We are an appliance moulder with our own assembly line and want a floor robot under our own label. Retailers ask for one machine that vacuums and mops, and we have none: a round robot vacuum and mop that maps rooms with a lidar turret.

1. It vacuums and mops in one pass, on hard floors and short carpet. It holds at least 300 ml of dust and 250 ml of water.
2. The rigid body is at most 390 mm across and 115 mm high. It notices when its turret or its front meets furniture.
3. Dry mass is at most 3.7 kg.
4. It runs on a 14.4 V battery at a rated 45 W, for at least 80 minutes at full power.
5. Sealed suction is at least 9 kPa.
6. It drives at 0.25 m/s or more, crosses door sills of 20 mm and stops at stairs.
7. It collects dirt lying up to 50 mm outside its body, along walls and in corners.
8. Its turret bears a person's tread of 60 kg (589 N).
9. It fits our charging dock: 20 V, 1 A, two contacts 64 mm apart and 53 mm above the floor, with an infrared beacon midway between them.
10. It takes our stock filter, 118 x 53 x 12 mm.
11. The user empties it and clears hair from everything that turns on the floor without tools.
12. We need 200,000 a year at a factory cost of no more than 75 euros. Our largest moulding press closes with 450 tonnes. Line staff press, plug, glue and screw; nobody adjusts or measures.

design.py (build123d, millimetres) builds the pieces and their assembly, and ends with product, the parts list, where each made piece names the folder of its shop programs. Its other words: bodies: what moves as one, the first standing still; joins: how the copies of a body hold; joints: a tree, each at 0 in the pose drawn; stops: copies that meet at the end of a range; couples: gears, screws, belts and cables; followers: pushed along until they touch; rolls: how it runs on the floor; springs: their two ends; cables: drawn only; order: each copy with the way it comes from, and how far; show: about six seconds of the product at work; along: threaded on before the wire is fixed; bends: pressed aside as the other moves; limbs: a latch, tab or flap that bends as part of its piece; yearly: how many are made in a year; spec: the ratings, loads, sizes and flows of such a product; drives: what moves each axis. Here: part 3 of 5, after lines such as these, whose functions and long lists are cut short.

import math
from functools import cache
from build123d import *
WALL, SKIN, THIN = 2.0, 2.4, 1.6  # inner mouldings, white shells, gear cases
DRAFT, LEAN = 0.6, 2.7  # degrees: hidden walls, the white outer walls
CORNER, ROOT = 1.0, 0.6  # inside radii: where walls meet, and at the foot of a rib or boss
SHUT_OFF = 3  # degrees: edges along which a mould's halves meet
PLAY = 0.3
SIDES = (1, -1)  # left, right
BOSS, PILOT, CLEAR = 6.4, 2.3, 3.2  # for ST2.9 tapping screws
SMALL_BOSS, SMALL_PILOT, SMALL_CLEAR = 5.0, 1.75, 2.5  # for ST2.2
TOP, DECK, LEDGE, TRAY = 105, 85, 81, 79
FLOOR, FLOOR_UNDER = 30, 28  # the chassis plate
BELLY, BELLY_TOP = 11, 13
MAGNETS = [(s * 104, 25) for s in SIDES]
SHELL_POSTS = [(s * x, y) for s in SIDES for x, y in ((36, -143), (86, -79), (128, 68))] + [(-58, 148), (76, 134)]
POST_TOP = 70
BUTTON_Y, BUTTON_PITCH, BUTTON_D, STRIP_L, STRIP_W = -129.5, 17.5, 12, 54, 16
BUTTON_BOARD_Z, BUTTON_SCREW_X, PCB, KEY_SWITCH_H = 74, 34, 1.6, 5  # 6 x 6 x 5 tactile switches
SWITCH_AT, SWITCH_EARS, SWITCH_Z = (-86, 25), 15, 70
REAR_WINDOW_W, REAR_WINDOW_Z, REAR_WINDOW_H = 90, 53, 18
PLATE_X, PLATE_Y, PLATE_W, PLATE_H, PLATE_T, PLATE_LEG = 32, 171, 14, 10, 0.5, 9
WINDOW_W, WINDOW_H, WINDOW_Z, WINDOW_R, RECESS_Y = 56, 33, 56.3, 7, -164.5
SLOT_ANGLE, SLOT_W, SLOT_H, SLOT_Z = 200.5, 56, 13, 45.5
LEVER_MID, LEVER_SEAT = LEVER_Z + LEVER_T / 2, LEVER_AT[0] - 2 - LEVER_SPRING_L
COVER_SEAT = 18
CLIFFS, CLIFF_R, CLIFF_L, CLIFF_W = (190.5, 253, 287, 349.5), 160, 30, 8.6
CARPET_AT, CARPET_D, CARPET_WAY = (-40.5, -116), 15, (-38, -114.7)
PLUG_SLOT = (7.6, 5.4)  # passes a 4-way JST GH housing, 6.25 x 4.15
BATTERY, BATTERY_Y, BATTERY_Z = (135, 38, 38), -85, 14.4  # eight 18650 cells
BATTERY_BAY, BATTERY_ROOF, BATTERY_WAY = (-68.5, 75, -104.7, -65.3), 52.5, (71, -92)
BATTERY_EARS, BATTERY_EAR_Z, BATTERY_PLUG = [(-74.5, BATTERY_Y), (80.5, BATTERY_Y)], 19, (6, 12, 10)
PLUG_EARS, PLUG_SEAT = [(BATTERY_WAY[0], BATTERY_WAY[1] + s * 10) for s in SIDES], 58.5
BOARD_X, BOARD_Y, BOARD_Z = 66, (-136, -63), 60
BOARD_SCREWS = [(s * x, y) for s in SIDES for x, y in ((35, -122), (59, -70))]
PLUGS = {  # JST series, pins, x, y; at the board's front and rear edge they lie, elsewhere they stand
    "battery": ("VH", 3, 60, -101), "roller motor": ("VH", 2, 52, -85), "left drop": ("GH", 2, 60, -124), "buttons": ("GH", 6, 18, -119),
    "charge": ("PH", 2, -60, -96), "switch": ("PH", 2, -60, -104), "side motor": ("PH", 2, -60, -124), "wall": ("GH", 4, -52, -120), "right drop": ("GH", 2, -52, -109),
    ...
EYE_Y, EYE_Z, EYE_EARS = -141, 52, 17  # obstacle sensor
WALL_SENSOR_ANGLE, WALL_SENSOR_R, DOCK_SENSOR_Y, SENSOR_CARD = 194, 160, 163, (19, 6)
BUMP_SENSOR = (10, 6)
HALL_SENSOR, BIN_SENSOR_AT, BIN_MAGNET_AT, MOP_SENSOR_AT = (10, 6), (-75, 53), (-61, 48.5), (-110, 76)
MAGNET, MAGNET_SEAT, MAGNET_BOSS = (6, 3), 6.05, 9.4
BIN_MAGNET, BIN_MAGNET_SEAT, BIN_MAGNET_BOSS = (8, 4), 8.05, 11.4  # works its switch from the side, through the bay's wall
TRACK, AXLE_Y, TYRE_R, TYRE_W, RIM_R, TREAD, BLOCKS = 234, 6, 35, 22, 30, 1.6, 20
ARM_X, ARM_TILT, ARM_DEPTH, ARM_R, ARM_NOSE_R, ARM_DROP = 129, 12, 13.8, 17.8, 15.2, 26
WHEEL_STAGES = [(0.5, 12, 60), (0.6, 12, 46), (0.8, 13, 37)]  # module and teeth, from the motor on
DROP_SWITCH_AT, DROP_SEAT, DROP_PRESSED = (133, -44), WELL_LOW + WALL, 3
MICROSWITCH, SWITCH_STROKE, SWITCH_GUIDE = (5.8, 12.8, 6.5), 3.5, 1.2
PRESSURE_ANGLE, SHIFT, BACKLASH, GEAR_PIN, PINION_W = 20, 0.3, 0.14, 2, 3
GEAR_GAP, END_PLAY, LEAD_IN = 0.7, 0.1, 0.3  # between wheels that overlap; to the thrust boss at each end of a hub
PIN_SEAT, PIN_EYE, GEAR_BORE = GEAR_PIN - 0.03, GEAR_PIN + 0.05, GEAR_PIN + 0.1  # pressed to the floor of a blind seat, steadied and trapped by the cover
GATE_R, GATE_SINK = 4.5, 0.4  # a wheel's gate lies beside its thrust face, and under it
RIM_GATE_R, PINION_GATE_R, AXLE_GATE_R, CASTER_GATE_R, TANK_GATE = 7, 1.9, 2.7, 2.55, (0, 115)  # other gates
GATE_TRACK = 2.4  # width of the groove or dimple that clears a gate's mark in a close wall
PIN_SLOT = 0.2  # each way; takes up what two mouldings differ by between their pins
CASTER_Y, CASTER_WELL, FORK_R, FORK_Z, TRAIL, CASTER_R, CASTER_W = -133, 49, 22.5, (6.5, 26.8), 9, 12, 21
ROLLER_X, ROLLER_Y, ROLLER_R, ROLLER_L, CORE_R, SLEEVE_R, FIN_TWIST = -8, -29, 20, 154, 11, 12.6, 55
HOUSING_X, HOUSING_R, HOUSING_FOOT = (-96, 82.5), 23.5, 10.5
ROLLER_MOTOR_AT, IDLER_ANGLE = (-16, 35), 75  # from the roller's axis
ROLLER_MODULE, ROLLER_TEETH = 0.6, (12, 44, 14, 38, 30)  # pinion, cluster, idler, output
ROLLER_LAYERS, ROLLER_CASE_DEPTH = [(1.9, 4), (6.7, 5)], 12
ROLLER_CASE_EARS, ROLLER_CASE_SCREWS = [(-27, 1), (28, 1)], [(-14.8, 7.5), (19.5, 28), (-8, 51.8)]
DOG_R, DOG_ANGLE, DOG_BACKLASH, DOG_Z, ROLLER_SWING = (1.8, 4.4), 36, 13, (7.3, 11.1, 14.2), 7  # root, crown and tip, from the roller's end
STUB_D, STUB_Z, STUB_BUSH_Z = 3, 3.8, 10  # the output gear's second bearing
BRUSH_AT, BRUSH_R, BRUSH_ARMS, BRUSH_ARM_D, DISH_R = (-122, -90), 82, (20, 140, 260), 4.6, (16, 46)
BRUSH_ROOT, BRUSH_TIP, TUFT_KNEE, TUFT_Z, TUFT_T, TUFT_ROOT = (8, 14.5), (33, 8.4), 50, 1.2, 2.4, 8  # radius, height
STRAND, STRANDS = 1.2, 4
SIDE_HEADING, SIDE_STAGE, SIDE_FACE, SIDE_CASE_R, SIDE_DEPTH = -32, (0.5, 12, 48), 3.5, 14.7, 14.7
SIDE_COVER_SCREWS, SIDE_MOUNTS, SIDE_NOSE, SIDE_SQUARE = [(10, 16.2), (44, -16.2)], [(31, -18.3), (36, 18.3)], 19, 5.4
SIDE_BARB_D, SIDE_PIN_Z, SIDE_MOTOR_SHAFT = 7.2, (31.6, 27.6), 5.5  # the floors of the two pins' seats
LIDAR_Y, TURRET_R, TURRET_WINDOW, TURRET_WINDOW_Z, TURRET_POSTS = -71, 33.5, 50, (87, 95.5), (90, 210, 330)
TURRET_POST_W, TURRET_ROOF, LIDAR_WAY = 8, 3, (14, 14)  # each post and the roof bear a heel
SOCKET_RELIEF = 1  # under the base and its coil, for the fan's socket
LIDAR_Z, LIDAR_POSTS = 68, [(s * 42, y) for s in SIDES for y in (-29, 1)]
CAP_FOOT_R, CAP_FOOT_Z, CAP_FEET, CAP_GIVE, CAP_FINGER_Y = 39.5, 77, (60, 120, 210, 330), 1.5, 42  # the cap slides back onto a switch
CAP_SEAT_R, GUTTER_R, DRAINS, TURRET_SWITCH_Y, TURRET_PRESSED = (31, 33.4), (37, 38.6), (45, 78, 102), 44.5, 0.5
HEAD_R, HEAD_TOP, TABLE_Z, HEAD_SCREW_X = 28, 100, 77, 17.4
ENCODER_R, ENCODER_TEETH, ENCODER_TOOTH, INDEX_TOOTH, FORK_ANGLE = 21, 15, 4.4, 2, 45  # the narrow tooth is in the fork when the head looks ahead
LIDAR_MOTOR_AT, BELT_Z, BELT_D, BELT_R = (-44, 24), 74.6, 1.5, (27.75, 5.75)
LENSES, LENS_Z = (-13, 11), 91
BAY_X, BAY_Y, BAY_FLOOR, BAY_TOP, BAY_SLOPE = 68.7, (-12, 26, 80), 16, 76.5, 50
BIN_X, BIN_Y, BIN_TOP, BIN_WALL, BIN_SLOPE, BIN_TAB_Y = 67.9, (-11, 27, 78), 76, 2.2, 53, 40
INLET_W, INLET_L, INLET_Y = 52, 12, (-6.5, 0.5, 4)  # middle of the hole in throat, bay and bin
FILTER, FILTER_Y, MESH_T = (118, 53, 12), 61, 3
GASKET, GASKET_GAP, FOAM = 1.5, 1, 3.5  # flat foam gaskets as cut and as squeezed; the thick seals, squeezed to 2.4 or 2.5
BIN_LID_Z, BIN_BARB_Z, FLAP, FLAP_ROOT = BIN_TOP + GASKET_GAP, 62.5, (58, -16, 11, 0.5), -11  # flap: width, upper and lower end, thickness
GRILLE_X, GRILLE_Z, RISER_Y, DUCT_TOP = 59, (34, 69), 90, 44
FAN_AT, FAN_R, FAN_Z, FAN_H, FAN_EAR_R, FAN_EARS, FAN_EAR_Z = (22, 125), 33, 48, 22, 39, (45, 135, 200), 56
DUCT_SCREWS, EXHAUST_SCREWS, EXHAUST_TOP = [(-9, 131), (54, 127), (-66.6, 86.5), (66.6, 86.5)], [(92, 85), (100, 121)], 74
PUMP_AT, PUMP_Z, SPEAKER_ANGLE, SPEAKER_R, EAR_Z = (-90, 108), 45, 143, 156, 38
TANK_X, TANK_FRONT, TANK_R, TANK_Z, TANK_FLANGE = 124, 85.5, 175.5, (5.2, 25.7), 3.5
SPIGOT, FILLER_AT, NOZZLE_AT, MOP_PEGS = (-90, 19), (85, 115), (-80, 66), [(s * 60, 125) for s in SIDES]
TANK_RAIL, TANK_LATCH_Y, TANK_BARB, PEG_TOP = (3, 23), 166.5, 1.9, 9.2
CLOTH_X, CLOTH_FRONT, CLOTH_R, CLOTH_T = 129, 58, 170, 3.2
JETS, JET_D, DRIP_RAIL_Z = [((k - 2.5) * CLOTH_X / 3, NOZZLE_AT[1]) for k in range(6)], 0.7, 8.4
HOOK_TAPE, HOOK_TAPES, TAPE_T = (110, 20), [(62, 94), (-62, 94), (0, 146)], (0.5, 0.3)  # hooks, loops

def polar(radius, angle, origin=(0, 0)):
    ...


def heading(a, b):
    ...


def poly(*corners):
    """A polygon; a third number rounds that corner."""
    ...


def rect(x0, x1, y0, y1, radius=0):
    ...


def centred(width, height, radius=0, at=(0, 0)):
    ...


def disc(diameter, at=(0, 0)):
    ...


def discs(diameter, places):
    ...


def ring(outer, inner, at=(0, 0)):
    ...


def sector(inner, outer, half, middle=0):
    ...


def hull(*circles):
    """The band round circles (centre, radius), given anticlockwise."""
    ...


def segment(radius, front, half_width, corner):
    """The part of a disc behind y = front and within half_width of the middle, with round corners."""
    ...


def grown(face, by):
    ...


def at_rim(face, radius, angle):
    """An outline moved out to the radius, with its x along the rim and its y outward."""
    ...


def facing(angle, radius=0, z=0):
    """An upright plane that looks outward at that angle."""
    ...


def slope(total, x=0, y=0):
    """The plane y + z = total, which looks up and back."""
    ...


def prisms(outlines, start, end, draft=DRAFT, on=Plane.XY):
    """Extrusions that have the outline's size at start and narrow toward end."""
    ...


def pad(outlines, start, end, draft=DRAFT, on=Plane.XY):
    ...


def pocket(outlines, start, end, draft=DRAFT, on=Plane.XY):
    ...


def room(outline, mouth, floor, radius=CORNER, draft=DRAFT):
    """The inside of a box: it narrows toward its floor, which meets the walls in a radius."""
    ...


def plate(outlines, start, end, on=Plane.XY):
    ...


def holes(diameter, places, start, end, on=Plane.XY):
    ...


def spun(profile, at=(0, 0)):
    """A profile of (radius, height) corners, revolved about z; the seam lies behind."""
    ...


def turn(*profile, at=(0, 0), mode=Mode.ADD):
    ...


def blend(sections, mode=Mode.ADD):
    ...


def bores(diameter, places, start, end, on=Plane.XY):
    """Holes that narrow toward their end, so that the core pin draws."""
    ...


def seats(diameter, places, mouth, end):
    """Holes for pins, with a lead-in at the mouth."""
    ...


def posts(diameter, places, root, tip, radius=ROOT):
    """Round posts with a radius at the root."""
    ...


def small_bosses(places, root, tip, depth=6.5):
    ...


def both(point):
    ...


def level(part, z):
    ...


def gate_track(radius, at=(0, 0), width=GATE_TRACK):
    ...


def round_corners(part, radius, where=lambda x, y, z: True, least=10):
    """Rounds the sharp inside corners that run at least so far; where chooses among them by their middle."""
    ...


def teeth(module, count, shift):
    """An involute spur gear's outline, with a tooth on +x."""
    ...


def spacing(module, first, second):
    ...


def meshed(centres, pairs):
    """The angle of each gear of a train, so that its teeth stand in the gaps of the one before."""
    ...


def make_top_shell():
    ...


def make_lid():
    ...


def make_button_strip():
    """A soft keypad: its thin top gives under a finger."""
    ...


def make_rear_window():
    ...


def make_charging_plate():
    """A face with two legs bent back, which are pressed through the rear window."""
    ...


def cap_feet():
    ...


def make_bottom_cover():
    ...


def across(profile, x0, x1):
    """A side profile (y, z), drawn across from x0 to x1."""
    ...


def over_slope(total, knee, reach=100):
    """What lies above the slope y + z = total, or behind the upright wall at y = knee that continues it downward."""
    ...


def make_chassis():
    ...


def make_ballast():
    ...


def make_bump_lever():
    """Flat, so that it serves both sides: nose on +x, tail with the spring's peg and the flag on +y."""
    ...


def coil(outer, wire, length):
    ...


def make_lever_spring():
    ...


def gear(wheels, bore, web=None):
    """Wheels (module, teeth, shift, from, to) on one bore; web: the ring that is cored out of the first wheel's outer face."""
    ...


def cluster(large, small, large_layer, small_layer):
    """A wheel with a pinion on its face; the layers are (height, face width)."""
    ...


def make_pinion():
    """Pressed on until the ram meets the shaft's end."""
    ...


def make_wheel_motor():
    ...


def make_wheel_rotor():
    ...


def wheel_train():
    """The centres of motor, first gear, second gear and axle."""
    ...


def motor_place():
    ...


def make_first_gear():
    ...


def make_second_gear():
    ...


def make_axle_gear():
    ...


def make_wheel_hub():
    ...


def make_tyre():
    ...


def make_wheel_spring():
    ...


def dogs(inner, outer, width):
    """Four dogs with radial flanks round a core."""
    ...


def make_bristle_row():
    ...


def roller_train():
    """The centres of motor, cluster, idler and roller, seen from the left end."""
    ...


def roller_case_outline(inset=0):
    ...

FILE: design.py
def make_roller_gear_cover():
    with BuildPart() as part:
        plate([roller_case_outline(0.12), *discs(SMALL_BOSS + 0.2, ROLLER_CASE_SCREWS)], ROLLER_CASE_DEPTH, ROLLER_CASE_DEPTH + THIN)
        plate(roller_case_outline(THIN + 0.1) & rect(-40, ROLLER_MOTOR_AT[0] - 2, 0, 60), ROLLER_CASE_DEPTH, ROLLER_CASE_DEPTH - 0.8)  # pilot
        pad(discs(4.6, roller_train()[1:3]), ROLLER_CASE_DEPTH + THIN, ROLLER_CASE_DEPTH + THIN + 1.3)
        pad(discs(4.6, roller_train()[1:3]), ROLLER_CASE_DEPTH, sum(ROLLER_LAYERS[1]) + END_PLAY)
        seats(PIN_EYE, roller_train()[1:3], sum(ROLLER_LAYERS[1]) + END_PLAY, ROLLER_CASE_DEPTH + 1.7)
        pocket([gate_track(GATE_R, roller_train()[2]), gate_track(RIM_GATE_R)], ROLLER_CASE_DEPTH, ROLLER_CASE_DEPTH + GATE_SINK)
        pad(disc(9.2), ROLLER_CASE_DEPTH, STUB_BUSH_Z)
        pad(disc(9.2), ROLLER_CASE_DEPTH + THIN, STUB_BUSH_Z + 5.1)
        seats(2 * STUB_D - 0.05, [(0, 0)], STUB_BUSH_Z, STUB_BUSH_Z + 4)
        holes(SMALL_CLEAR, ROLLER_CASE_SCREWS, ROLLER_CASE_DEPTH, ROLLER_CASE_DEPTH + THIN)
    return part.part


def make_roller_pinion():
    low, width = ROLLER_LAYERS[0]
    return gear([(ROLLER_MODULE, ROLLER_TEETH[0], SHIFT, low, low + width)], 2.24)


def make_roller_cluster():
    return cluster((ROLLER_MODULE, ROLLER_TEETH[1]), (ROLLER_MODULE, ROLLER_TEETH[2]), *ROLLER_LAYERS)


def make_roller_idler():
    low, width = ROLLER_LAYERS[1]
    return gear([(ROLLER_MODULE, ROLLER_TEETH[3], -SHIFT, low, low + width)], GEAR_BORE, 6.4)


def make_roller_gear():
    """It runs in the case's bush and, on a steel stub, in the cover's: the teeth lie between the two."""
    (low, width), r, hub = ROLLER_LAYERS[1], DOG_R[1] + 0.1, STUB_BUSH_Z - 2 * END_PLAY
    mouth, crown, floor = [ROLLER_X + ROLLER_L / 2 - HOUSING_X[1] + z for z in (DOG_Z[0] + 0.8, DOG_Z[1], DOG_Z[2] + 0.4)]
    with BuildPart() as part:
        plate(teeth(ROLLER_MODULE, ROLLER_TEETH[4], SHIFT), low, low + width)
        turn((0, mouth), (5.7, mouth), (5.88, mouth + 0.3), (5.95, THIN + 0.1), (7, THIN + 0.1), (7.1, low), (0, low))
        socket = prisms(dogs(DOG_R[0] + 0.6, r + 1, DOG_ANGLE + DOG_BACKLASH), mouth, floor)[0] & spun([(0, mouth), (r + 0.4, mouth), (r, crown), (r - 0.05, floor), (0, floor)])
        add(socket, mode=Mode.SUBTRACT)
        pocket(disc(GATE_TRACK), floor, floor + GATE_SINK)  # clears the core's gate
        turn((0, mouth), (r - 1, mouth), (DOG_R[0] + 0.3, mouth + 1), (0, mouth + 1), mode=Mode.SUBTRACT)  # lead-in
        pocket(disc(11.4), low + width, hub, 2)
        pocket(ring(10.6, 6.4), hub, floor + WALL, 2)
        seats(STUB_D - 0.05, [(0, 0)], hub, STUB_Z)
    return part.part


def make_roller_bush():
    return coil(15, 1.5, 6)


# Side brush: the output is the origin, the gear train runs along +x but for the brush

def side_train():
    return [(k * spacing(*SIDE_STAGE), 0) for k in (3, 2, 1, 0)]


def side_layer(k):
    """The height of the k-th stage's underside, counted from the motor."""
    return FLOOR + THIN + 0.5 + (2 - k) * (SIDE_FACE + GEAR_GAP)


def side_outline(inset=0):
    return hull((side_train()[0], SIDE_CASE_R - inset), ((0, 0), SIDE_CASE_R - inset))


def make_side_gear_case():
    _, first, second, _ = side_train()
    with BuildPart() as part:
        pad([side_outline(), *discs(SMALL_BOSS + 0.4, SIDE_COVER_SCREWS)], FLOOR, FLOOR + SIDE_DEPTH)
        plate([hull(((x, y), 3.6), ((x, y / 2), 3.6)) for x, y in SIDE_MOUNTS], FLOOR, FLOOR + THIN)
        add(room(side_outline(THIN), FLOOR + SIDE_DEPTH, FLOOR + THIN, THIN / 2), mode=Mode.SUBTRACT)
        pad(disc(12.6), FLOOR, SIDE_NOSE)
        pad(disc(5.4, second), FLOOR, SIDE_PIN_Z[1] - 1.2)
        turn((0, SIDE_NOSE), (4.1, SIDE_NOSE), (4.25, FLOOR + THIN - 0.3), (4.55, FLOOR + THIN), (0, FLOOR + THIN), mode=Mode.SUBTRACT)
        for k, at, floor in zip((1, 2), (first, second), SIDE_PIN_Z):
            pad(disc(4.8, at), FLOOR + THIN, side_layer(k) - END_PLAY)
            seats(PIN_SEAT, [at], side_layer(k) - END_PLAY, floor)
        holes(CLEAR, SIDE_MOUNTS, FLOOR, FLOOR + THIN)
        bores(SMALL_PILOT, SIDE_COVER_SCREWS, FLOOR + SIDE_DEPTH, FLOOR + WALL)
    return part.part


def make_side_gear_cover():
    motor, first, second, _ = side_train()
    low = FLOOR + SIDE_DEPTH
    with BuildPart() as part:
        plate([side_outline(0.14), *discs(SMALL_BOSS + 0.1, SIDE_COVER_SCREWS)], low, low + THIN)
        plate((side_outline(THIN + 0.1) - side_outline(THIN + 1.3)) & rect(-20, 18, -20, 20), low, low - 1.2)  # pilot
        for k, at in enumerate((first, second)):
            pad(disc(4.4, at), low, side_layer(k) + SIDE_FACE + END_PLAY)
        seats(PIN_EYE, [first], side_layer(0) + SIDE_FACE + END_PLAY, low + 0.95)
        # The first pin sets the cover; the second stands in a slot along the line of centres
        mouth, slot = side_layer(1) + SIDE_FACE + END_PLAY, lambda r: hull(*[((second[0] + s * PIN_SLOT, 0), r) for s in SIDES])
        pocket(slot(PIN_EYE / 2), mouth, low + 0.95, 0)
        pocket(slot(PIN_EYE / 2 + LEAD_IN), mouth, mouth + LEAD_IN, 45)
        pad(disc(3.6, (-2.5, 0)), low, side_layer(2) + SIDE_FACE + END_PLAY)
        holes(6.6, [motor], low, low + THIN)
        holes(2.7, [(motor[0], s * 8.5) for s in SIDES], low, low + THIN)
        holes(SMALL_CLEAR, SIDE_COVER_SCREWS, low, low + THIN)
    return part.part


def make_side_cluster():
    module, small, large = SIDE_STAGE
    return cluster((module, large), (module, small), (SIDE_FACE + GEAR_GAP, SIDE_FACE), (0, SIDE_FACE))


def make_side_output_gear():
    module, _, count = SIDE_STAGE
    low, stub, barb = side_layer(2), BELLY - 0.1, SIDE_BARB_D / 2
    with BuildPart() as part:
        plate(teeth(module, count, -SHIFT), low, low + SIDE_FACE)
        turn((0, SIDE_NOSE - 2), (3.7, SIDE_NOSE - 2), (3.98, SIDE_NOSE - 1.6), (4.15, FLOOR + THIN + 0.1), (6, FLOOR + THIN + 0.1), (6, low), (0, low))
        plate(centred(SIDE_SQUARE, SIDE_SQUARE, 0.8).rotate(Axis.Z, 45), SIDE_NOSE - 2, stub)
        turn((0, stub - 1.8), (barb - 1.2, stub - 1.8), (barb, stub - 0.5), (barb, stub), (0, stub))  # the brush's hub snaps over this head
        bores(4.8, [(0, 0)], low + SIDE_FACE, SIDE_NOSE)
        bores(2.2, [(0, 0)], SIDE_NOSE, stub + 0.4)
    return part.part


def make_felt_washer():
    return coil(14, 3, 1.5)


def arm_height(radius):
    """The middle of the side brush's arm."""
    (r0, z0), (r1, z1) = BRUSH_ROOT, BRUSH_TIP
    return z0 + (z1 - z0) * (radius - r0) / (r1 - r0)


def tuft_root():
    return Solid.make_loft([(facing(0, r, arm_height(r)).location * centred(TUFT_T, TUFT_T)).outer_wire() for r in (BRUSH_TIP[0] - TUFT_ROOT, BRUSH_TIP[0])], ruled=True)


def make_side_brush():
    hub = BRUSH_ROOT[0]
    with BuildPart() as part:
        turn((0, BELLY), (hub - 1.2, BELLY, 1.5), (hub - 1, BRUSH_ROOT[1]), (hub - 1.2, SIDE_NOSE - 1.5), (4.2, SIDE_NOSE - 1.5), (4.2, SIDE_NOSE - 2), (0, SIDE_NOSE - 2))
        for a in BRUSH_ARMS:
            blend([facing(a, r, arm_height(r)).location * disc(BRUSH_ARM_D) for r in (hub - 2.2, BRUSH_TIP[0])])
            add(tuft_root().rotate(Axis.Z, a), mode=Mode.SUBTRACT)
        pocket(centred(SIDE_SQUARE + 0.1, SIDE_SQUARE + 0.1, 0.7).rotate(Axis.Z, 45 + SIDE_HEADING), SIDE_NOSE - 2, BELLY)
    return part.part


def tuft_line(lift=0):
    """The tuft from the side: it leaves the arm, sinks to the floor and runs along it."""
    return [(BRUSH_TIP[0], BRUSH_TIP[1] + lift), (TUFT_KNEE + lift / 5, TUFT_Z + lift, 30 - lift), (BRUSH_R, TUFT_Z + lift)]


def make_bristle_tuft():
    side = poly(*tuft_line(TUFT_T / 2), *tuft_line(-TUFT_T / 2)[::-1])
    with BuildPart() as part:
        add(tuft_root())
        for k in [k - (STRANDS - 1) / 2 for k in range(STRANDS)]:
            strand = poly(*[(r, k * pitch + s * STRAND / 2) for r, pitch, s in ((BRUSH_TIP[0], 0.4, 1), (BRUSH_TIP[0], 0.4, -1), (BRUSH_R, 1.6, -1), (BRUSH_R, 1.6, 1))])
            add(prisms(side, -10, 10, 0, Plane.XZ)[0] & prisms(strand, 0, BELLY, 0)[0])
    return part.part


# Lidar: its origin is on the floor under the head

def belt_gaps():
    """Where the belt's two runs cross the cap's seat and the gutter's wall."""
    motor, spread = heading((0, 0), LIDAR_MOTOR_AT), math.degrees(math.acos((BELT_R[0] - BELT_R[1]) / math.hypot(*LIDAR_MOTOR_AT)))
    crossing = lambda r: spread - math.degrees(math.acos(BELT_R[0] / r))
    return [sector(inner - 0.3, outer + 0.3, half, motor + s * crossing((inner + outer) / 2)) for (inner, outer), half in ((CAP_SEAT_R, 9), (GUTTER_R, 4.5)) for s in SIDES]


def make_lidar_base():
    """Two walls make it a ring beam under the cap, and a gutter that leads what runs in round the turret to drains behind the main board."""
    top, rim, rear = LIDAR_Z + WALL, CAP_FOOT_Z - 0.6, BAY_Y[0] - WALL - LIDAR_Y - 4
    left_front, left_rear, right_front, _ = LIDAR_POSTS
    side, back = MICROSWITCH[1] / 2 + 0.1, TURRET_SWITCH_Y + MICROSWITCH[2]
    with BuildPart() as part:
        pad(hull((right_front, 5.4), ((0, 0), GUTTER_R[1] + 0.8), (left_front, 5.4), (left_rear, 5.4), ((side, rear), 3.6), ((-side, rear), 3.6), (LIDAR_MOTOR_AT, 13.5)), LIDAR_Z, top)
        pad(ring(2 * CAP_SEAT_R[1], 2 * CAP_SEAT_R[0]), top, CAP_FOOT_Z)
        round_corners(part, CORNER)
        pad(ring(2 * GUTTER_R[1], 2 * GUTTER_R[0]), top, rim)
        round_corners(part, ROOT)
        pad([*discs(10, LIDAR_POSTS), *[hull((at, 1.2), (polar(GUTTER_R[1], heading((0, 0), at)), 1.2)) for at in (left_front, right_front)]], top, rim)
        pad([poly(*[(s * x, y) for x, y in ((side, GUTTER_R[0]), (side + THIN, GUTTER_R[0]), (side + THIN, back + THIN), (3, back + THIN), (3, back), (side, back))[::s]]) for s in SIDES], top, rim)  # the switch's seat
        round_corners(part, ROOT, lambda x, y, z: abs(x) == round(side + THIN, 2))
        pocket(belt_gaps(), CAP_FOOT_Z, BELT_Z - 1.4)
        pocket(discs(6.6, LIDAR_POSTS), rim, top)
        pad(discs(7, cap_feet()), top, CAP_FOOT_Z)
        small_bosses(cap_feet(), CAP_FOOT_Z, CAP_FOOT_Z + WALL + 0.2, depth=9)
        turn((6.5, top - 1), (11, top - 1), (11, top), (9.8, top, CORNER), (9.8, top + 2), (8.545, top + 2), (8.5, TABLE_Z - 0.4), (8.2, TABLE_Z), (6.6, TABLE_Z))  # seat of the 6803 bearing
        holes(13, [(0, 0)], LIDAR_Z, top)
        pocket(centred(14.4, 15, 1, (PLUGS["fan"][2], BOARD_Y[1] - LIDAR_Y - 6.5)), LIDAR_Z, LIDAR_Z + SOCKET_RELIEF)
        holes(6.6, [LIDAR_MOTOR_AT], LIDAR_Z, top)
        holes(2.2, [polar(8.5, 60 + k * 180, LIDAR_MOTOR_AT) for k in (0, 1)], LIDAR_Z, top)
        holes(CLEAR, LIDAR_POSTS, LIDAR_Z, top)
        pocket([centred(*PLUG_SLOT, 1, LIDAR_WAY), *[sector(CAP_SEAT_R[1] + 0.2, GUTTER_R[0] - 0.2, 8, a) for a in DRAINS]], top + CORNER, LIDAR_Z)
        plate(discs(2, [(0, s * 21) for s in SIDES]), top, top + 1.2)
    return part.part


def groove(radius):
    """A belt groove in a rim, from below upward."""
    root, rim = radius - BELT_D / 2, radius + 0.4
    return [(rim, BELT_Z - 2.2), (rim, BELT_Z - 1.3), (root, BELT_Z - 0.5), (root, BELT_Z + 0.5), (rim, BELT_Z + 1.3)]


def make_turntable():
    low = LIDAR_Z + WALL + 2
    with BuildPart() as part:
        turn((11.6, TABLE_Z), (12.955, TABLE_Z), (13, low + 0.4), (13.3, low), (14.6, low), (14.7, TABLE_Z, CORNER), (HEAD_R - 2.6, TABLE_Z, CORNER), (HEAD_R - 2.5, BELT_Z - 2.2), *groove(BELT_R[0]),
             (HEAD_R, TABLE_Z + WALL), (11.6, TABLE_Z + WALL))
        pad([at_rim(centred(ENCODER_TOOTH if k else INDEX_TOOTH, 1.2), ENCODER_R, FORK_ANGLE + 360 * k / ENCODER_TEETH) for k in range(ENCODER_TEETH)], TABLE_Z, low + 0.6)
        holes(SMALL_CLEAR, both((HEAD_SCREW_X, 0)), TABLE_Z, TABLE_Z + WALL)
    return part.part


def make_lidar_head():
    low = TABLE_Z + WALL
    with BuildPart() as part:
        turn((HEAD_R, low), (HEAD_R - 0.4, HEAD_TOP, 2), (0, HEAD_TOP), (0, HEAD_TOP - THIN), (HEAD_R - 0.4 - THIN, HEAD_TOP - THIN, 0.6), (HEAD_R - THIN, low))
        small_bosses(both((HEAD_SCREW_X, 0)), HEAD_TOP - THIN, low + 1.2, depth=16)
        holes(8, [(x, LENS_Z) for x in LENSES], 15, HEAD_R + 1, Plane.XZ)
    return part.part


def make_ranging_module():
    low = TABLE_Z + WALL
    with BuildPart() as part:
        plate(disc(2 * HEAD_R - 6), low, low + 1.2)
        plate(rect(-18, 16, -17, -5, 1), low + 1.2, LENS_Z + 5)
        plate(discs(7, [(x, LENS_Z) for x in LENSES]), 17, 19.5, Plane.XZ)
        plate(ring(11, 5), low, TABLE_Z - 2.5)  # turning coil
        holes(SMALL_CLEAR, both((HEAD_SCREW_X, 0)), low, low + 1.2)
    return part.part


def make_lidar_interface():
    top = LIDAR_Z + WALL
    with BuildPart() as part:
        plate(ring(49, 31), top, top + 1.2)
        plate([rect(ENCODER_R + s * 1.2, ENCODER_R + s * 3.2, -2, 2).rotate(Axis.Z, FORK_ANGLE) for s in SIDES], top + 1.2, BELT_Z)
        holes(2.2, [(0, s * 21) for s in SIDES], top, top + 1.2)
    return part.part


def make_lidar_coil():
    with BuildPart() as part:
        plate(ring(12.9, 5), LIDAR_Z + SOCKET_RELIEF, TABLE_Z - 3)
    return part.part


def make_lidar_pulley():
    with BuildPart() as part:
        turn((0.97, BELT_Z - 2.2), *groove(BELT_R[1]), (BELT_R[1] + 0.4, BELT_Z + 2.2), (0.97, BELT_Z + 2.2))
    return part.part


def make_lidar_belt():
    with BuildPart() as part:
        path = Pos(0, 0, BELT_Z) * hull(((0, 0), BELT_R[0]), (LIDAR_MOTOR_AT, BELT_R[1])).outer_wire()
        add(Solid.sweep(Face(Wire.make_circle(BELT_D / 2, Plane(path @ 0, z_dir=path % 0))), path))
    return part.part


# Bin and air way

def bin_outline(inset=0):
    return rect(inset - BIN_X, BIN_X - inset, BIN_Y[0] + inset, BIN_Y[2] - inset, 4 - inset)


def make_bin():
    floor, (width, height, _) = BAY_FLOOR + BIN_WALL, FILTER
    with BuildPart() as part:
        add(prisms(bin_outline(), BIN_TOP, BAY_FLOOR)[0] & over_slope(BIN_SLOPE, BIN_Y[1]))
        fillet(level(part, BAY_FLOOR), 2 * CORNER)  # clears the rounded corners of the bay
        add(prisms(bin_outline(BIN_WALL), BIN_TOP, floor)[0] & over_slope(BIN_SLOPE + BIN_WALL * math.sqrt(2), BIN_Y[1] + BIN_WALL), mode=Mode.SUBTRACT)
        round_corners(part, BIN_WALL / 2, least=5)
        pocket(centred(INLET_W, INLET_L, 4, (ROLLER_X, INLET_Y[2])), 62, 40)
        pad(disc(BIN_MAGNET_BOSS, BIN_MAGNET_AT), floor, floor + BIN_MAGNET[1] - 0.4)
        holes(BIN_MAGNET_SEAT, [BIN_MAGNET_AT], BAY_FLOOR, BAY_FLOOR + BIN_MAGNET[1])
        # Ribs that guide the mesh frame and the filter
        pad([rect(s * (width / 2 - 2.5), s * (BIN_X - 1.2), FILTER_Y - MESH_T - 2.45, FILTER_Y - MESH_T - 0.3) for s in SIDES], floor, BIN_TOP - 2, 0.5)
        pad([rect(s * (width / 2 + 0.25), s * (BIN_X - 1.2), FILTER_Y + y0, FILTER_Y + y1) for s in SIDES for y0, y1 in ((-MESH_T - 1.6, -1.4), (5, 7.2))], floor, BIN_TOP - 2, 0.5)
        pad([rect(x - 0.8, x + 0.8, FILTER_Y - MESH_T, BIN_Y[2] - 1.5) for x in (-40, 0, 40)], floor, BIN_TOP - 2.35 - height, 0)
        pad(rect(1.2 - BIN_X, BIN_X - 1.2, FILTER_Y + 0.2, FILTER_Y + 1.8), floor, BIN_TOP - 2.2 - height, 0)  # sill
        round_corners(part, ROOT, lambda x, y, z: z > floor + 3, least=30)
        pocket(poly((BIN_Y[2] - 2, BAY_FLOOR), (BIN_Y[2], BAY_FLOOR), (BIN_Y[2], BAY_FLOOR + 2.8)), -BIN_X, BIN_X, 0, Plane.YZ)  # lead-in for the outlet seal
        pocket(rect(-GRILLE_X + 5, GRILLE_X - 5, *GRILLE_Z, 3), -BIN_Y[2] - 1, 3 - BIN_Y[2], 0, Plane.XZ)
        for s in SIDES:
            barb = poly((s * (BIN_X - 0.5), BIN_BARB_Z + 3.5), (s * (BIN_X + 0.95), BIN_BARB_Z + 0.5), (s * (BIN_X + 0.95), BIN_BARB_Z), (s * (BIN_X - 0.5), BIN_BARB_Z))
            plate(barb, -BIN_TAB_Y - 4, -BIN_TAB_Y + 4, Plane.XZ)
    return part.part


def make_bin_cover():
    top, wells, front = BIN_LID_Z + BIN_WALL, [centred(34, 20, 8, (0, 28 + s * 16)) for s in SIDES], FILTER_Y - MESH_T + 0.22
    with BuildPart() as part:
        plate([bin_outline(), centred(2 * BIN_X + 3.4, 16, 0, (0, BIN_TAB_Y))], BIN_LID_Z, top)
        plate(bin_outline(BIN_WALL + 0.15) - bin_outline(BIN_WALL + 1.5), BIN_LID_Z, BIN_TOP - 1.9)
        round_corners(part, ROOT)
        pad([rect(x - 0.7, x + 0.7, front, BIN_Y[2] - 3) for x in (-40, 0, 40)] + [rect(3 - BIN_X, BIN_X - 3, FILTER_Y + 0.2, FILTER_Y + 1.6)], BIN_LID_Z, BIN_TOP - 2.1)  # hold frame and filter down
        wedge = poly((front + 0.03, BIN_LID_Z), (front - 2, BIN_LID_Z), (front - 1.9, BIN_TOP - 6), (front - 1, BIN_TOP - 6), (front - 0.02, BIN_TOP - 3.4))
        add([across(wedge, s * 22, s * 52) & prisms(rect(s * 22, s * 52, front - 5, front + 5), BIN_LID_Z, BIN_TOP - 7)[0] for s in SIDES])  # press them onto the filter's gasket
        round_corners(part, ROOT, lambda x, y, z: y == round(front - 2, 2))
        pad([grown(well, BIN_WALL) for well in wells], BIN_LID_Z, BIN_TOP - 11, 5)  # finger wells either side of the grip
        fillet(level(part, BIN_TOP - 11), 1.5 * BIN_WALL)
        pocket(wells, top, BIN_TOP - 11 + BIN_WALL, 5)
        round_corners(part, BIN_WALL / 2, lambda x, y, z: abs(x) < 20 and -3 < y < front - 1)
        pad([rect(s * (BIN_X + 0.05), s * (BIN_X + 1.7), BIN_TAB_Y - 8, BIN_TAB_Y + 8) for s in SIDES], BIN_LID_Z, BIN_BARB_Z - 3)
        for s in SIDES:
            pocket(rect(BIN_TAB_Y - 4.3, BIN_TAB_Y + 4.3, BIN_BARB_Z - 0.05, BIN_BARB_Z + 4), s * (BIN_X - 0.2), s * (BIN_X + 2), 0, Plane.YZ)
    return part.part


def make_bin_gasket():
    with BuildPart() as part:
        plate(bin_outline() - bin_outline(BIN_WALL + 0.1), 0, GASKET)
    return part.part


def make_inlet_flap():
    """The air lifts it; it falls shut and keeps the dust in when the blower stops."""
    width, upper, lower, thick = FLAP
    with BuildPart() as part:
        plate(rect(-width / 2, width / 2, upper, lower, 2), 0, thick)
    return part.part


def make_filter_gasket():
    """Between the filter's frame and the bin's rear wall, all round the outlet."""
    width, height, _ = FILTER
    with BuildPart() as part:
        plate(centred(width, height, 2) - centred(width - 10, height - 10, 2), 0, FOAM)
    return part.part


def make_mesh_frame():
    width, height, _ = FILTER
    with BuildPart() as part:
        with BuildSketch():
            RectangleRounded(width, height, 2)
            with GridLocations(width / 4 - 1, height / 2 - 2, 4, 2):
                RectangleRounded(width / 4 - 4, height / 2 - 5, 1.5, mode=Mode.SUBTRACT)
        extrude(amount=MESH_T - 0.5)
    return part.part


def make_mesh():
    with BuildPart() as part:
        plate(centred(FILTER[0], FILTER[1], 2), MESH_T - 0.5, MESH_T)
    return part.part


def make_filter():
    width, height, thick = FILTER
    with BuildPart() as part:
        plate(centred(width, height, 2) - centred(width - 4, height - 4, 1), 0, thick)
        folds = [(k * (width - 3) / 36 - width / 2 + 1.5, 1 + (thick - 3.6) * (k % 2)) for k in range(37)]
        plate(poly(*folds, *[(x, z + 1.6) for x, z in folds[::-1]]), 1.5 - height / 2, height / 2 - 1.5, Plane.XZ)
    return part.part


def make_inlet_seal():
    with BuildPart() as part:
        plate(centred(INLET_W + 12, 30, 6) - centred(INLET_W + 1, 21, 4), 0, 3)
    return part.part


def make_outlet_seal():
    low, high = GRILLE_Z
    with BuildPart() as part:
        plate(centred(2 * GRILLE_X + 1, high - low + 7, 4) - centred(2 * GRILLE_X - 10, high - low - 1, 2), 0, FOAM)
    return part.part


def duct_outline(inset=0):
    x, y = FAN_AT
    return poly((x - 25 + inset, BAY_Y[2] + 3), (x + 25 - inset, BAY_Y[2] + 3), (x + 25 - inset, y + 25 - inset, 24 - inset), (x - 25 + inset, y + 25 - inset, 24 - inset))


def riser_outline(inset=0):
    return rect(-GRILLE_X - 3 + inset, GRILLE_X + 3 - inset, BAY_Y[2] - 0.1 + inset, RISER_Y + 1.4 - inset, 2.5 - inset / 2)


def duct_ears(places, toward):
    return [hull((at, 3.8), (polar(7, toward(at), at), 3.8)) for at in places]


def fan_duct_ears():
    return duct_ears(DUCT_SCREWS, lambda at: 0 if at[0] < FAN_AT[0] else 180)


def make_duct_gasket():
    with BuildPart() as part:
        plate([riser_outline(), duct_outline()], 0, GASKET)
        pocket(duct_outline(4) & rect(-100, 100, BAY_Y[2] + 5, 200), 0, GASKET, 0)
    return part.part


def make_fan_duct():
    (low, high), slots, foot = GRILLE_Z, 8, FLOOR + GASKET_GAP
    pitch = (2 * GRILLE_X - 8) / slots
    with BuildPart() as part:
        pad(riser_outline(), foot, high + 6)
        fillet(level(part, high + 6), 1.8)
        pad(duct_outline(), foot, DUCT_TOP)
        pocket(riser_outline(1.8), foot, high + 4.2)
        pocket(duct_outline(WALL), foot, DUCT_TOP - WALL)
        round_corners(part, CORNER)
        plate([ear - riser_outline(1) for ear in fan_duct_ears()], DUCT_TOP - WALL, DUCT_TOP)
        holes(28, [FAN_AT], DUCT_TOP - WALL, DUCT_TOP)
        holes(CLEAR, DUCT_SCREWS, DUCT_TOP - WALL, DUCT_TOP)
        grille = [centred(pitch - 2.4, (high - low) / 3 - 2, 1.5, ((k - slots / 2 + 0.5) * pitch, low + (high - low) * (row + 0.5) / 3)) for k in range(slots) for row in range(3)]
        pocket(grille, 1 - BAY_Y[2], -2.6 - BAY_Y[2], 0, Plane.XZ)
    return part.part


def make_fan_seal():
    return coil(46, 7, 5.5)


def exhaust_outline(past=0):
    """From the fan's outlet to the left vents, and past them."""
    x, y = FAN_AT[0] + FAN_R + 7, FAN_AT[1] - FAN_R
    knee, near, far = (118, y - 1.5), polar(163.5, 28.6), polar(163.5, 45)
    end = [polar(past, heading(knee, near), near)] if past else [near, polar(WALL + 0.6, heading(knee, near) + 90, near)]
    return poly((x, y - 1.5, 3), (*knee, 10), *end, (far[0] + past, y + 24), (x, y + 24, 3))


def exhaust_block():
    """The duct's outside; its open end leans with the shell's wall."""
    block = prisms(exhaust_outline(), FLOOR, EXHAUST_TOP)[0]
    return block.draft([face for face in block.faces() if face.normal_at().X > 0.6], Plane.XY.offset(FLOOR), SHUT_OFF)


def make_exhaust_duct():
    x, y = FAN_AT[0] + FAN_R + 7, FAN_AT[1] - FAN_R
    with BuildPart() as part:
        add(exhaust_block())
        plate(duct_ears(EXHAUST_SCREWS, lambda at: 90 if at[1] < y else -90), DUCT_TOP - WALL, DUCT_TOP)
        add(room(grown(exhaust_outline(14), -WALL), FLOOR, EXHAUST_TOP - WALL, 0.9), mode=Mode.SUBTRACT)
        holes(CLEAR, EXHAUST_SCREWS, DUCT_TOP - WALL, DUCT_TOP)
        pocket(rect(y + 2, y + 20, FAN_Z + 2, FAN_Z + FAN_H - 2, 2), x - 1, x + 3, 0, Plane.YZ)
    return part.part


def make_muffler():
    with BuildPart() as part:
        plate(grown(exhaust_outline(14), -WALL - 0.2) & rect(0, 114, 0, 200), FLOOR, FLOOR + 10)
    return part.part


def make_fan_housing():
    """Brushless blower: scroll with the inlet below and the outlet toward +x, stator and driver on top."""
    top = FAN_Z + FAN_H
    with BuildPart() as part:
        turn((0, FAN_Z - 1.5), (15.6, FAN_Z - 1.5), (15.6, FAN_Z), (FAN_R, FAN_Z, 5), (FAN_R, top, 5), (21, top), (20.5, top + 5.5, 1), (0, top + 5.5))
        plate(rect(0, FAN_R + 7.1, -FAN_R, 22 - FAN_R), FAN_Z, top)
        plate([at_rim(rect(-4, 4, -8, 4, 3), FAN_EAR_R, a) for a in FAN_EARS], FAN_EAR_Z, FAN_EAR_Z + WALL)
        turn((0, FAN_Z - 1.5), (14, FAN_Z - 1.5), (14, FAN_Z + 1.5), (FAN_R - 1.5, FAN_Z + 1.5, 3.5), (FAN_R - 1.5, top - 1.5, 3.5), (12.5, top - 1.5), (12.5, top + 2), (1.55, top + 2), (1.55, top + 4.5), (0, top + 4.5), mode=Mode.SUBTRACT)
        pocket(rect(0, FAN_R + 8, 2 - FAN_R, 20 - FAN_R), FAN_Z + 2, top - 2, 0)
        holes(CLEAR, [polar(FAN_EAR_R, a) for a in FAN_EARS], FAN_EAR_Z, FAN_EAR_Z + WALL)
    return part.part


def make_fan_impeller():
    top = FAN_Z + FAN_H
    with BuildPart() as part:
        turn((0, FAN_Z + 8), (3, FAN_Z + 8, 1), (7, FAN_Z + 13.5), (24, FAN_Z + 13.5), (24, FAN_Z + 14.7), (12, FAN_Z + 14.7), (12, top + 1.7), (1.5, top + 1.7), (1.5, top + 4.3), (0, top + 4.3))
        turn((13.5, FAN_Z + 2), (14.5, FAN_Z + 2), (24, FAN_Z + 6), (24, FAN_Z + 7), (13.5, FAN_Z + 3))
        plate([hull((polar(14.5, 40 * k), 0.45), (polar(23.3, 40 * k + 40), 0.45)) for k in range(9)], FAN_Z + 2.8, FAN_Z + 14)
    return part.part


def make_fan_mount():
    return coil(8, 2.4, 1.6)


# Tank and mop

def tank_outline(inset=0, flange=0):
    return segment(TANK_R - inset, TANK_FRONT + inset, TANK_X + flange - inset, 5 - inset)


def latch_notch(grow=0):
    return rect(-14 - grow, 14 + grow, 147 - grow, 200, 3 + grow)


def make_tank():
    low, high = TANK_Z
    floor = low + BIN_WALL
    with BuildPart() as part:
        pad(tank_outline() - latch_notch(), high, low)
        fillet(level(part, low), 1.5)
        add(room(tank_outline(BIN_WALL) - latch_notch(BIN_WALL), high, floor, BIN_WALL / 2), mode=Mode.SUBTRACT)
        posts(MAGNET_BOSS + 4.4, MOP_PEGS, floor, PEG_TOP + WALL, BIN_WALL / 2)
        posts(MAGNET_BOSS + 0.6, MOP_PEGS, PEG_TOP + WALL, PEG_TOP + MAGNET[1] + WALL)
        seats(MAGNET_BOSS + PLAY, MOP_PEGS, low, PEG_TOP)
        holes(MAGNET_SEAT, MOP_PEGS, PEG_TOP, PEG_TOP + MAGNET[1])
        pad(disc(7, SPIGOT), -TANK_FRONT - 1, 7 - TANK_FRONT, on=Plane.XZ)
        holes(3.6, [SPIGOT], -TANK_FRONT - 3, 7 - TANK_FRONT, Plane.XZ)
    return part.part

def make_tank_cover():
    low, top = TANK_Z[1], TANK_Z[1] + WALL
    with BuildPart() as part:
        plate(tank_outline(0, TANK_FLANGE), low, top)
        plate((tank_outline(BIN_WALL + 0.15) - latch_notch(BIN_WALL + 0.15)) - (tank_outline(BIN_WALL + 1.5) - latch_notch(BIN_WALL + 1.5)), low, low - 1.5)
        nail = (FILLER_AT[0] - 14, FILLER_AT[1])
        plate(hull((FILLER_AT, 15), (nail, 8)), low, low - 2.2)
        pocket(hull((FILLER_AT, 13), (nail, 6)), top, low - 0.2, 0)
        holes(16, [FILLER_AT], top, low - 3)
        # Latch: a tongue with a barb and a thumb tab
        pocket([rect(s * 10, s * 11.5, 147.5, 200) for s in SIDES], low, top, 0)
        plate(poly((TANK_LATCH_Y - 6.5, top), (TANK_LATCH_Y - 0.6, top + TANK_BARB), (TANK_LATCH_Y, top + TANK_BARB), (TANK_LATCH_Y, top)), -6, 6, Plane.YZ)
        plate([centred(8, 3, 1, at) for at in both((105, TANK_FRONT + 2.5))], top, FLOOR_UNDER - 0.1)  # keep the tank from tipping off its latch
        pad(rect(-10, 10, TANK_R - 2.4, TANK_R - 0.5), low, low - 6)
    return part.part


def make_tank_plug():
    low = TANK_Z[1]
    with BuildPart() as part:
        turn((0, low + 1.6), (12.5, low + 1.6), (12.5, low + 0.8), (11, low - 0.2), (8.3, low - 0.2), (8.3, low - 4), (7.4, low - 5), (6.2, low - 5), (6.1, low - 0.2), (0, low - 0.2))
        holes(0.8, [(0, 0)], low + 1.6, low - 0.2)  # lets air in as the water goes
    return part.part


def make_water_socket():
    """Along z from the tank's wall: it seals on the spigot and takes the pump's tube."""
    with BuildPart() as part:
        turn((3.6, 0.05), (4.5, 0.05), (4.5, 2.6), (5.8, 2.6), (5.8, 4.4), (4.8, 4.6), (4.7, 9), (3, 10), (3, 13), (1.4, 13), (1.4, 8.2), (3.25, 7.5), (3.3, 0.8))
    return part.part


def make_tank_valve():
    with BuildPart() as part:
        plate(disc(3.9), 0, 3)
    return part.part


def cloth_outline(grow=0):
    return segment(CLOTH_R + grow, CLOTH_FRONT - grow, CLOTH_X + grow, 14 + grow)


def mop_lip():
    """The side profile of the carrier's upturned front edge."""
    front, top = CLOTH_FRONT - 0.5, DRIP_RAIL_Z - 0.4
    rise = top - 0.6 - CLOTH_T
    return poly((front, CLOTH_T), (front + 1, CLOTH_T), (front + 1, TANK_Z[0]), (front - rise + 2, top), (front - rise, top), (front - rise, top - 0.6))


def make_mop_carrier():
    """It pulls off the tank: two pegs take the drag, and the magnets in them hold it up."""
    top, magnet = TANK_Z[0], DRIP_RAIL_Z - 0.8
    with BuildPart() as part:
        plate(cloth_outline(0.5), CLOTH_T, top)
        plate(mop_lip(), 14 - CLOTH_X, CLOTH_X - 14, Plane.YZ)
        pad(discs(MAGNET_BOSS, MOP_PEGS), top, PEG_TOP)
        holes(MAGNET_SEAT, MOP_PEGS, PEG_TOP, PEG_TOP - MAGNET[1])
        pad(disc(MAGNET_BOSS, MOP_SENSOR_AT), top, magnet)
        holes(MAGNET_SEAT, [MOP_SENSOR_AT], magnet, magnet - MAGNET[1])
        pocket(disc(3 * GATE_TRACK, TANK_GATE), top, top - 2 * GATE_SINK)
        holes(8, JETS, CLOTH_T, top)  # each jet drips straight onto the cloth
        pocket([centred(HOOK_TAPE[0] + 1, HOOK_TAPE[1] + 1, 1, at) for at in HOOK_TAPES], CLOTH_T, CLOTH_T + sum(TAPE_T), 0)
    return part.part


def tape(thickness):
    with BuildPart() as part:
        plate(centred(*HOOK_TAPE, 1), 0, thickness)
    return part.part


def make_mop_cloth():
    with BuildPart() as part:
        plate(cloth_outline(), 0, CLOTH_T)
    return part.part


# Electrics

def make_main_board():
    with BuildPart() as part:
        plate(rect(-BOARD_X, BOARD_X, *BOARD_Y, 4), 0, PCB)
        holes(CLEAR, BOARD_SCREWS, 0, PCB)
        holes(8, [(x, y + LIDAR_Y) for x, y in LIDAR_POSTS], 0, PCB)
    return part.part


def make_button_board():
    with BuildPart() as part:
        plate(centred(2 * BUTTON_SCREW_X + 8, 15, 2), 0, PCB)
        holes(SMALL_CLEAR, both((BUTTON_SCREW_X, 0)), 0, PCB)
    return part.part


def make_battery():
    """A cased pack with two ears; pushed up into its bay, its socket meets the plug."""
    (length, width, height), (x, y), top = BATTERY, BATTERY_WAY, BATTERY_ROOF - BATTERY_PLUG[2]
    with BuildPart() as part:
        plate(centred(width, height, 9.3, (BATTERY_Y, BATTERY_Z + height / 2)), -length / 2, length / 2, Plane.YZ)
        plate([hull((at, 4), ((math.copysign(length / 2, at[0]), BATTERY_Y), 7)) for at in BATTERY_EARS], BATTERY_EAR_Z - 2.5, BATTERY_EAR_Z)
        plate(rect(length / 2, x + BATTERY_PLUG[0] / 2, y - BATTERY_PLUG[1] / 2, y + BATTERY_PLUG[1] / 2), top - 10, top)
        holes(CLEAR, BATTERY_EARS, BATTERY_EAR_Z - 2.5, BATTERY_EAR_Z)
    return part.part


def make_battery_plug():
    """It goes in from above with its lead on, and hangs on two ears."""
    with BuildPart() as part:
        plate(centred(*BATTERY_PLUG[:2], 0.5, BATTERY_WAY), BATTERY_ROOF - BATTERY_PLUG[2], PLUG_SEAT)
        plate(hull(*[(at, 3.2) for at in PLUG_EARS]), PLUG_SEAT, PLUG_SEAT + WALL)
        holes(SMALL_CLEAR, PLUG_EARS, PLUG_SEAT, PLUG_SEAT + WALL)
    return part.part


def make_cliff_sensor():
    with BuildPart() as part:
        plate(centred(CLIFF_L, CLIFF_W, 0.5), FLOOR_UNDER, COVER_SEAT + 0.2)
        plate(centred(CLIFF_L - 2, CLIFF_W - 1.4, 1.5), COVER_SEAT + 0.2, COVER_SEAT - 2.4)
    return part.part


def make_carpet_sensor():
    with BuildPart() as part:
        turn((0, FLOOR_UNDER), (CARPET_D / 2, FLOOR_UNDER), (CARPET_D / 2, BELLY_TOP), (CARPET_D / 2 - 1, BELLY_TOP), (3.5, BELLY_TOP + 5), (0, BELLY_TOP + 5))
    return part.part


def make_obstacle_sensor():
    with BuildPart() as part:
        plate(rect(-22, 22, -153.5, -145, 1.5), WINDOW_Z - 11, WINDOW_Z + 11)
        plate([hull((at, 3.5), ((at[0], at[1] - 6), 3.5)) for at in both((EYE_EARS, EYE_Y))], EYE_Z, EYE_Z + WALL)
        plate(discs(7, both((9.5, WINDOW_Z))), 153.5, 155, Plane.XZ)
        holes(CLEAR, both((EYE_EARS, EYE_Y)), EYE_Z, EYE_Z + WALL)
    return part.part


def sensor_card(eye_z):
    """An infrared emitter and receiver in a holder that stands in a slot and looks along +y."""
    with BuildPart() as part:
        plate(centred(*SENSOR_CARD, 0.3), FLOOR, eye_z + 6)
        plate(discs(5, both((4.5, eye_z))), -SENSOR_CARD[1] / 2, -SENSOR_CARD[1] / 2 - 1.2, Plane.XZ)
    return part.part


def make_wall_sensor():
    return sensor_card(SLOT_Z)


def make_dock_sensor():
    return sensor_card(REAR_WINDOW_Z)


def make_bump_sensor():
    """A slot toward +x, with the beam 1.5 inside its mouth: the lever's flag breaks it after 2 mm of the bumper's travel."""
    with BuildPart() as part:
        plate(centred(*BUMP_SENSOR, 0.3), FLOOR, LEVER_MID + 4.5)
        pocket(rect(-2.5, 6, -4, 4), LEVER_MID - 1.5, LEVER_MID + 1.5, 0)
    return part.part


def make_hall_sensor():
    """It hangs through the chassis's floor, with the Hall switch at its lower end."""
    with BuildPart() as part:
        plate(centred(*HALL_SENSOR, 0.3), FLOOR, BELLY_TOP + 2)
        plate(centred(HALL_SENSOR[0] + 4, HALL_SENSOR[1], 0.3), FLOOR, FLOOR + 3)
    return part.part


def make_microswitch():
    """Its plunger comes out of the face at z = 0."""
    with BuildPart() as part:
        plate(centred(*MICROSWITCH[:2], 0.3), 0, MICROSWITCH[2])
        holes(2.5, [(0, 0)], 0, SWITCH_GUIDE)
        holes(4.2, [(0, 0)], SWITCH_GUIDE, SWITCH_GUIDE + SWITCH_STROKE + 1)
    return part.part


def plunger(reach, pressed):
    collar = SWITCH_GUIDE + pressed
    with BuildPart() as part:
        turn((0, -reach), (1.2, -reach, 1), (1.2, collar), (2, collar), (2, collar + 1), (0, collar + 1))
    return part.part


def make_drop_plunger():
    """Held in by the nose of the wheel's arm; it comes out when the wheel has dropped by some 20 mm."""
    return plunger(DROP_SEAT - motor_place()[1] - ARM_NOSE_R + 0.3, DROP_PRESSED)


def make_turret_plunger():
    """The switch's own spring holds the cap forward."""
    return plunger(TURRET_SWITCH_Y - CAP_FINGER_Y + 0.04, TURRET_PRESSED)


def make_power_switch():
    with BuildPart() as part:
        plate(centred(8, 2 * SWITCH_EARS + 6, 1), SWITCH_Z - 1, SWITCH_Z)
        plate(centred(8, 22, 0.5), SWITCH_Z - 4, TRAY - SKIN - 0.3)
        plate(centred(4.2, 5, 0.8, (0, 3)), SWITCH_Z, TRAY + 2.5)
        holes(SMALL_CLEAR, [(0, s * SWITCH_EARS) for s in SIDES], SWITCH_Z - 1, SWITCH_Z)
    return part.part


def make_pump():
    with BuildPart() as part:
        plate(centred(17, 17, 3, (0, PUMP_Z)), 2, 18, Plane.XZ)
        plate(disc(15.5, (0, PUMP_Z)), 2, -24, Plane.XZ)
        plate(discs(2.4, [(-3, PUMP_Z - 4), (4, PUMP_Z + 4)]), 18, 24, Plane.XZ)  # nipples for 2 x 3.2 tube
        plate(hull(*[(at, 3.5) for at in both((13, 0))]), EAR_Z, EAR_Z + WALL)
        holes(CLEAR, both((13, 0)), EAR_Z, EAR_Z + WALL)
    return part.part


def make_speaker():
    with BuildPart() as part:
        plate(centred(12, 30, 2), FLOOR + 1, FLOOR + 31)
        add(Pos(6, 0, FLOOR + 16) * Solid.make_cone(13, 5, 3, Plane.YZ.rotated((0, 0, 180))), mode=Mode.SUBTRACT)
        plate([hull(((-11, s * 10), 3.5), ((-5, s * 10), 3.5)) for s in SIDES], EAR_Z, EAR_Z + WALL)
        holes(CLEAR, [(-11, s * 10) for s in SIDES], EAR_Z, EAR_Z + WALL)
    return part.part


# Standard parts

def tapping_screw(d, length):
    head, high = round(1.9 * d, 1), 0.83 * d
    with BuildPart() as part:
        turn((0, -length), (0.1 * d, -length), (d / 2, 0.8 * d - length), (d / 2, 0), (head / 2, 0), (head / 2, high / 2), (head / 3, high), (0, high))
        pocket([centred(0.95 * d, 0.22 * d), centred(0.22 * d, 0.95 * d)], high, high / 3, 0)
    return part.part


def pan_screw(d, length):
    with BuildPart() as part:
        turn((0, -length), (0.38 * d, -length), (d / 2, 0.12 * d - length), (d / 2, 0), (d, 0), (d, 0.36 * d), (0.59 * d, 0.82 * d), (0, 0.82 * d))
    return part.part


def dowel(d, length):
    with BuildPart() as part:
        plate(disc(d), 0, length)
        chamfer(part.edges().filter_by(GeomType.CIRCLE), d / 10)
    return part.part


def bearing(bore, outside, width):
    """Inner and outer ring."""
    parting = bore + 0.315 * (outside - bore)
    return coil(parting, (parting - bore) / 2, width), coil(outside, (outside - parting - 0.6) / 2, width)


def e_clip():
    with BuildPart() as part:
        plate(ring(9.3, 4) - poly((0, 0.5), (-3, -6), (3, -6)), 0, 0.7)
    return part.part


# Places

def down(at, z):
    """A screw that is driven downward."""
    return Pos(*at, z)


def up(at, z):
    """A screw that is driven upward."""
    return Pos(*at, z) * Rot(180, 0, 0)


def arm(side, mirrored=False):
    return Plane((side * ARM_X, AXLE_Y, TYRE_R), (0, *polar(1, -ARM_TILT)), (1 if mirrored else side, 0, 0)).location


def along_x(x, y, z):
    return Plane((x, y, z), (0, 1, 0), (1, 0, 0)).location


def geared(centres, pairs):
    return [Pos(*at) * Rot(0, 0, angle) for at, angle in zip(centres, meshed(centres, pairs))]


WHEEL_GEARS = geared(wheel_train(), [stage[1:] for stage in WHEEL_STAGES])
ROLLER_PAIRS = [ROLLER_TEETH[:2], ROLLER_TEETH[2:4], ROLLER_TEETH[3:]]
ROLLER_GEARS = geared(roller_train(), ROLLER_PAIRS)
SIDE_GEARS = geared(side_train()[::-1], [SIDE_STAGE[:0:-1]] * 3)[::-1]
ROLLER_CASE = along_x(HOUSING_X[1], ROLLER_Y, ROLLER_R)
ROLLER = along_x(ROLLER_X, ROLLER_Y, ROLLER_R) * ROLLER_GEARS[3]
ROLLER_MOTOR = ROLLER_CASE * Pos(*ROLLER_MOTOR_AT) * Rot(0, 0, heading(*roller_train()[:2]))
SIDE_CASE = Pos(*BRUSH_AT) * Rot(0, 0, SIDE_HEADING)
SIDE_MOTOR = SIDE_CASE * up(side_train()[0], FLOOR + SIDE_DEPTH + THIN)
LIDAR, CASTER, FAN = Pos(0, LIDAR_Y), Pos(0, CASTER_Y), Pos(*FAN_AT)
LIDAR_MOTOR = LIDAR * Pos(*LIDAR_MOTOR_AT, LIDAR_Z) * Rot(0, 0, -30)
TURRET_SWITCH = Plane((0, LIDAR_Y + TURRET_SWITCH_Y, LIDAR_Z + WALL + MICROSWITCH[0] / 2), (0, 0, 1), (0, 1, 0)).location
FILTER_Z = BIN_TOP - 2.2 - FILTER[1] / 2


def upright(y, z, lean=0):
    """A flat piece that stands across the robot, its z toward the rear; its top may lean back like a drafted wall."""
    return Pos(0, y, z) * Rot(-90 - lean, 0, 0)


def on_rim(radius, angle):
    return Pos(*polar(radius, angle)) * Rot(0, 0, angle - 90)


def inlet(total, k):
    """On the slope y + z = total, in line with the k-th inlet hole."""
    y = INLET_Y[k]
    return slope(total, ROLLER_X, y).location


FLAP_SEAT, FILTER_SEAT = inlet(BIN_SLOPE + BIN_WALL * math.sqrt(2), 2), upright(FILTER_Y, FILTER_Z, DRAFT)


if __name__ == "__main__":
    screw, long_screw, short_screw = tapping_screw(2.9, 9.5), tapping_screw(2.9, 16), tapping_screw(2.9, 8)
    small_screw, motor_screw = tapping_screw(2.2, 6.5), pan_screw(2.5, 4)
    wheel_bearing, roller_bearing, lidar_bearing = bearing(10, 19, 5), bearing(4, 9, 4), bearing(17, 26, 5)
    pinion, first_gear, second_gear, axle_gear, side_cluster = make_pinion(), make_first_gear(), make_second_gear(), make_axle_gear(), make_side_cluster()
    hub, tyre, wheel_motor, wheel_rotor, wheel_spring = make_wheel_hub(), make_tyre(), make_wheel_motor(), make_wheel_rotor(), make_wheel_spring()
    lever, lever_spring, bump_sensor, cliff_sensor = make_bump_lever(), make_lever_spring(), make_bump_sensor(), make_cliff_sensor()
    microswitch, drop_plunger, hall_sensor, washer = make_microswitch(), make_drop_plunger(), make_hall_sensor(), coil(7, 2.25, 0.5)
    bristle_row, tuft, ballast, fan_mount, charging_plate = make_bristle_row(), make_bristle_tuft(), make_ballast(), make_fan_mount(), make_charging_plate()
    magnet, gear_pin, side_pin, long_pin = dowel(*MAGNET), dowel(GEAR_PIN, 12), dowel(GEAR_PIN, 14), dowel(GEAR_PIN, 16)
    fan_ears = [polar(FAN_EAR_R, a, FAN_AT) for a in FAN_EARS]
    assembly = Compound(children=[
        make_chassis(),  # Chassis-1
        make_top_shell(),  # Top shell-1
        make_bottom_cover(),  # Bottom cover-1
        make_lid(),  # Lid-1
        *[Pos(*at, TRAY - MAGNET[1]) * magnet for at in MAGNETS],  # Tray magnet
        *[Pos(*at, TRAY) * magnet for at in MAGNETS],  # Lid magnet
        Pos(0, BUTTON_Y) * make_button_strip(),  # Button strip-1
        Pos(0, BUTTON_Y, BUTTON_BOARD_Z) * make_button_board(),  # Button board-1
        *[up(at, BUTTON_BOARD_Z) * small_screw for at in both((BUTTON_SCREW_X, BUTTON_Y))],  # Button screw
        Pos(*SWITCH_AT) * make_power_switch(),  # Power switch-1
        *[up((SWITCH_AT[0], SWITCH_AT[1] + s * SWITCH_EARS), SWITCH_Z - 1) * small_screw for s in SIDES],  # Switch screw
        make_rear_window(),  # Rear window-1
        *[Pos(s * PLATE_X, 0) * upright(PLATE_Y, REAR_WINDOW_Z) * charging_plate for s in SIDES],  # Charging plate
        *[up(at, POST_TOP - WALL) * screw for at in SHELL_POSTS],  # Shell screw
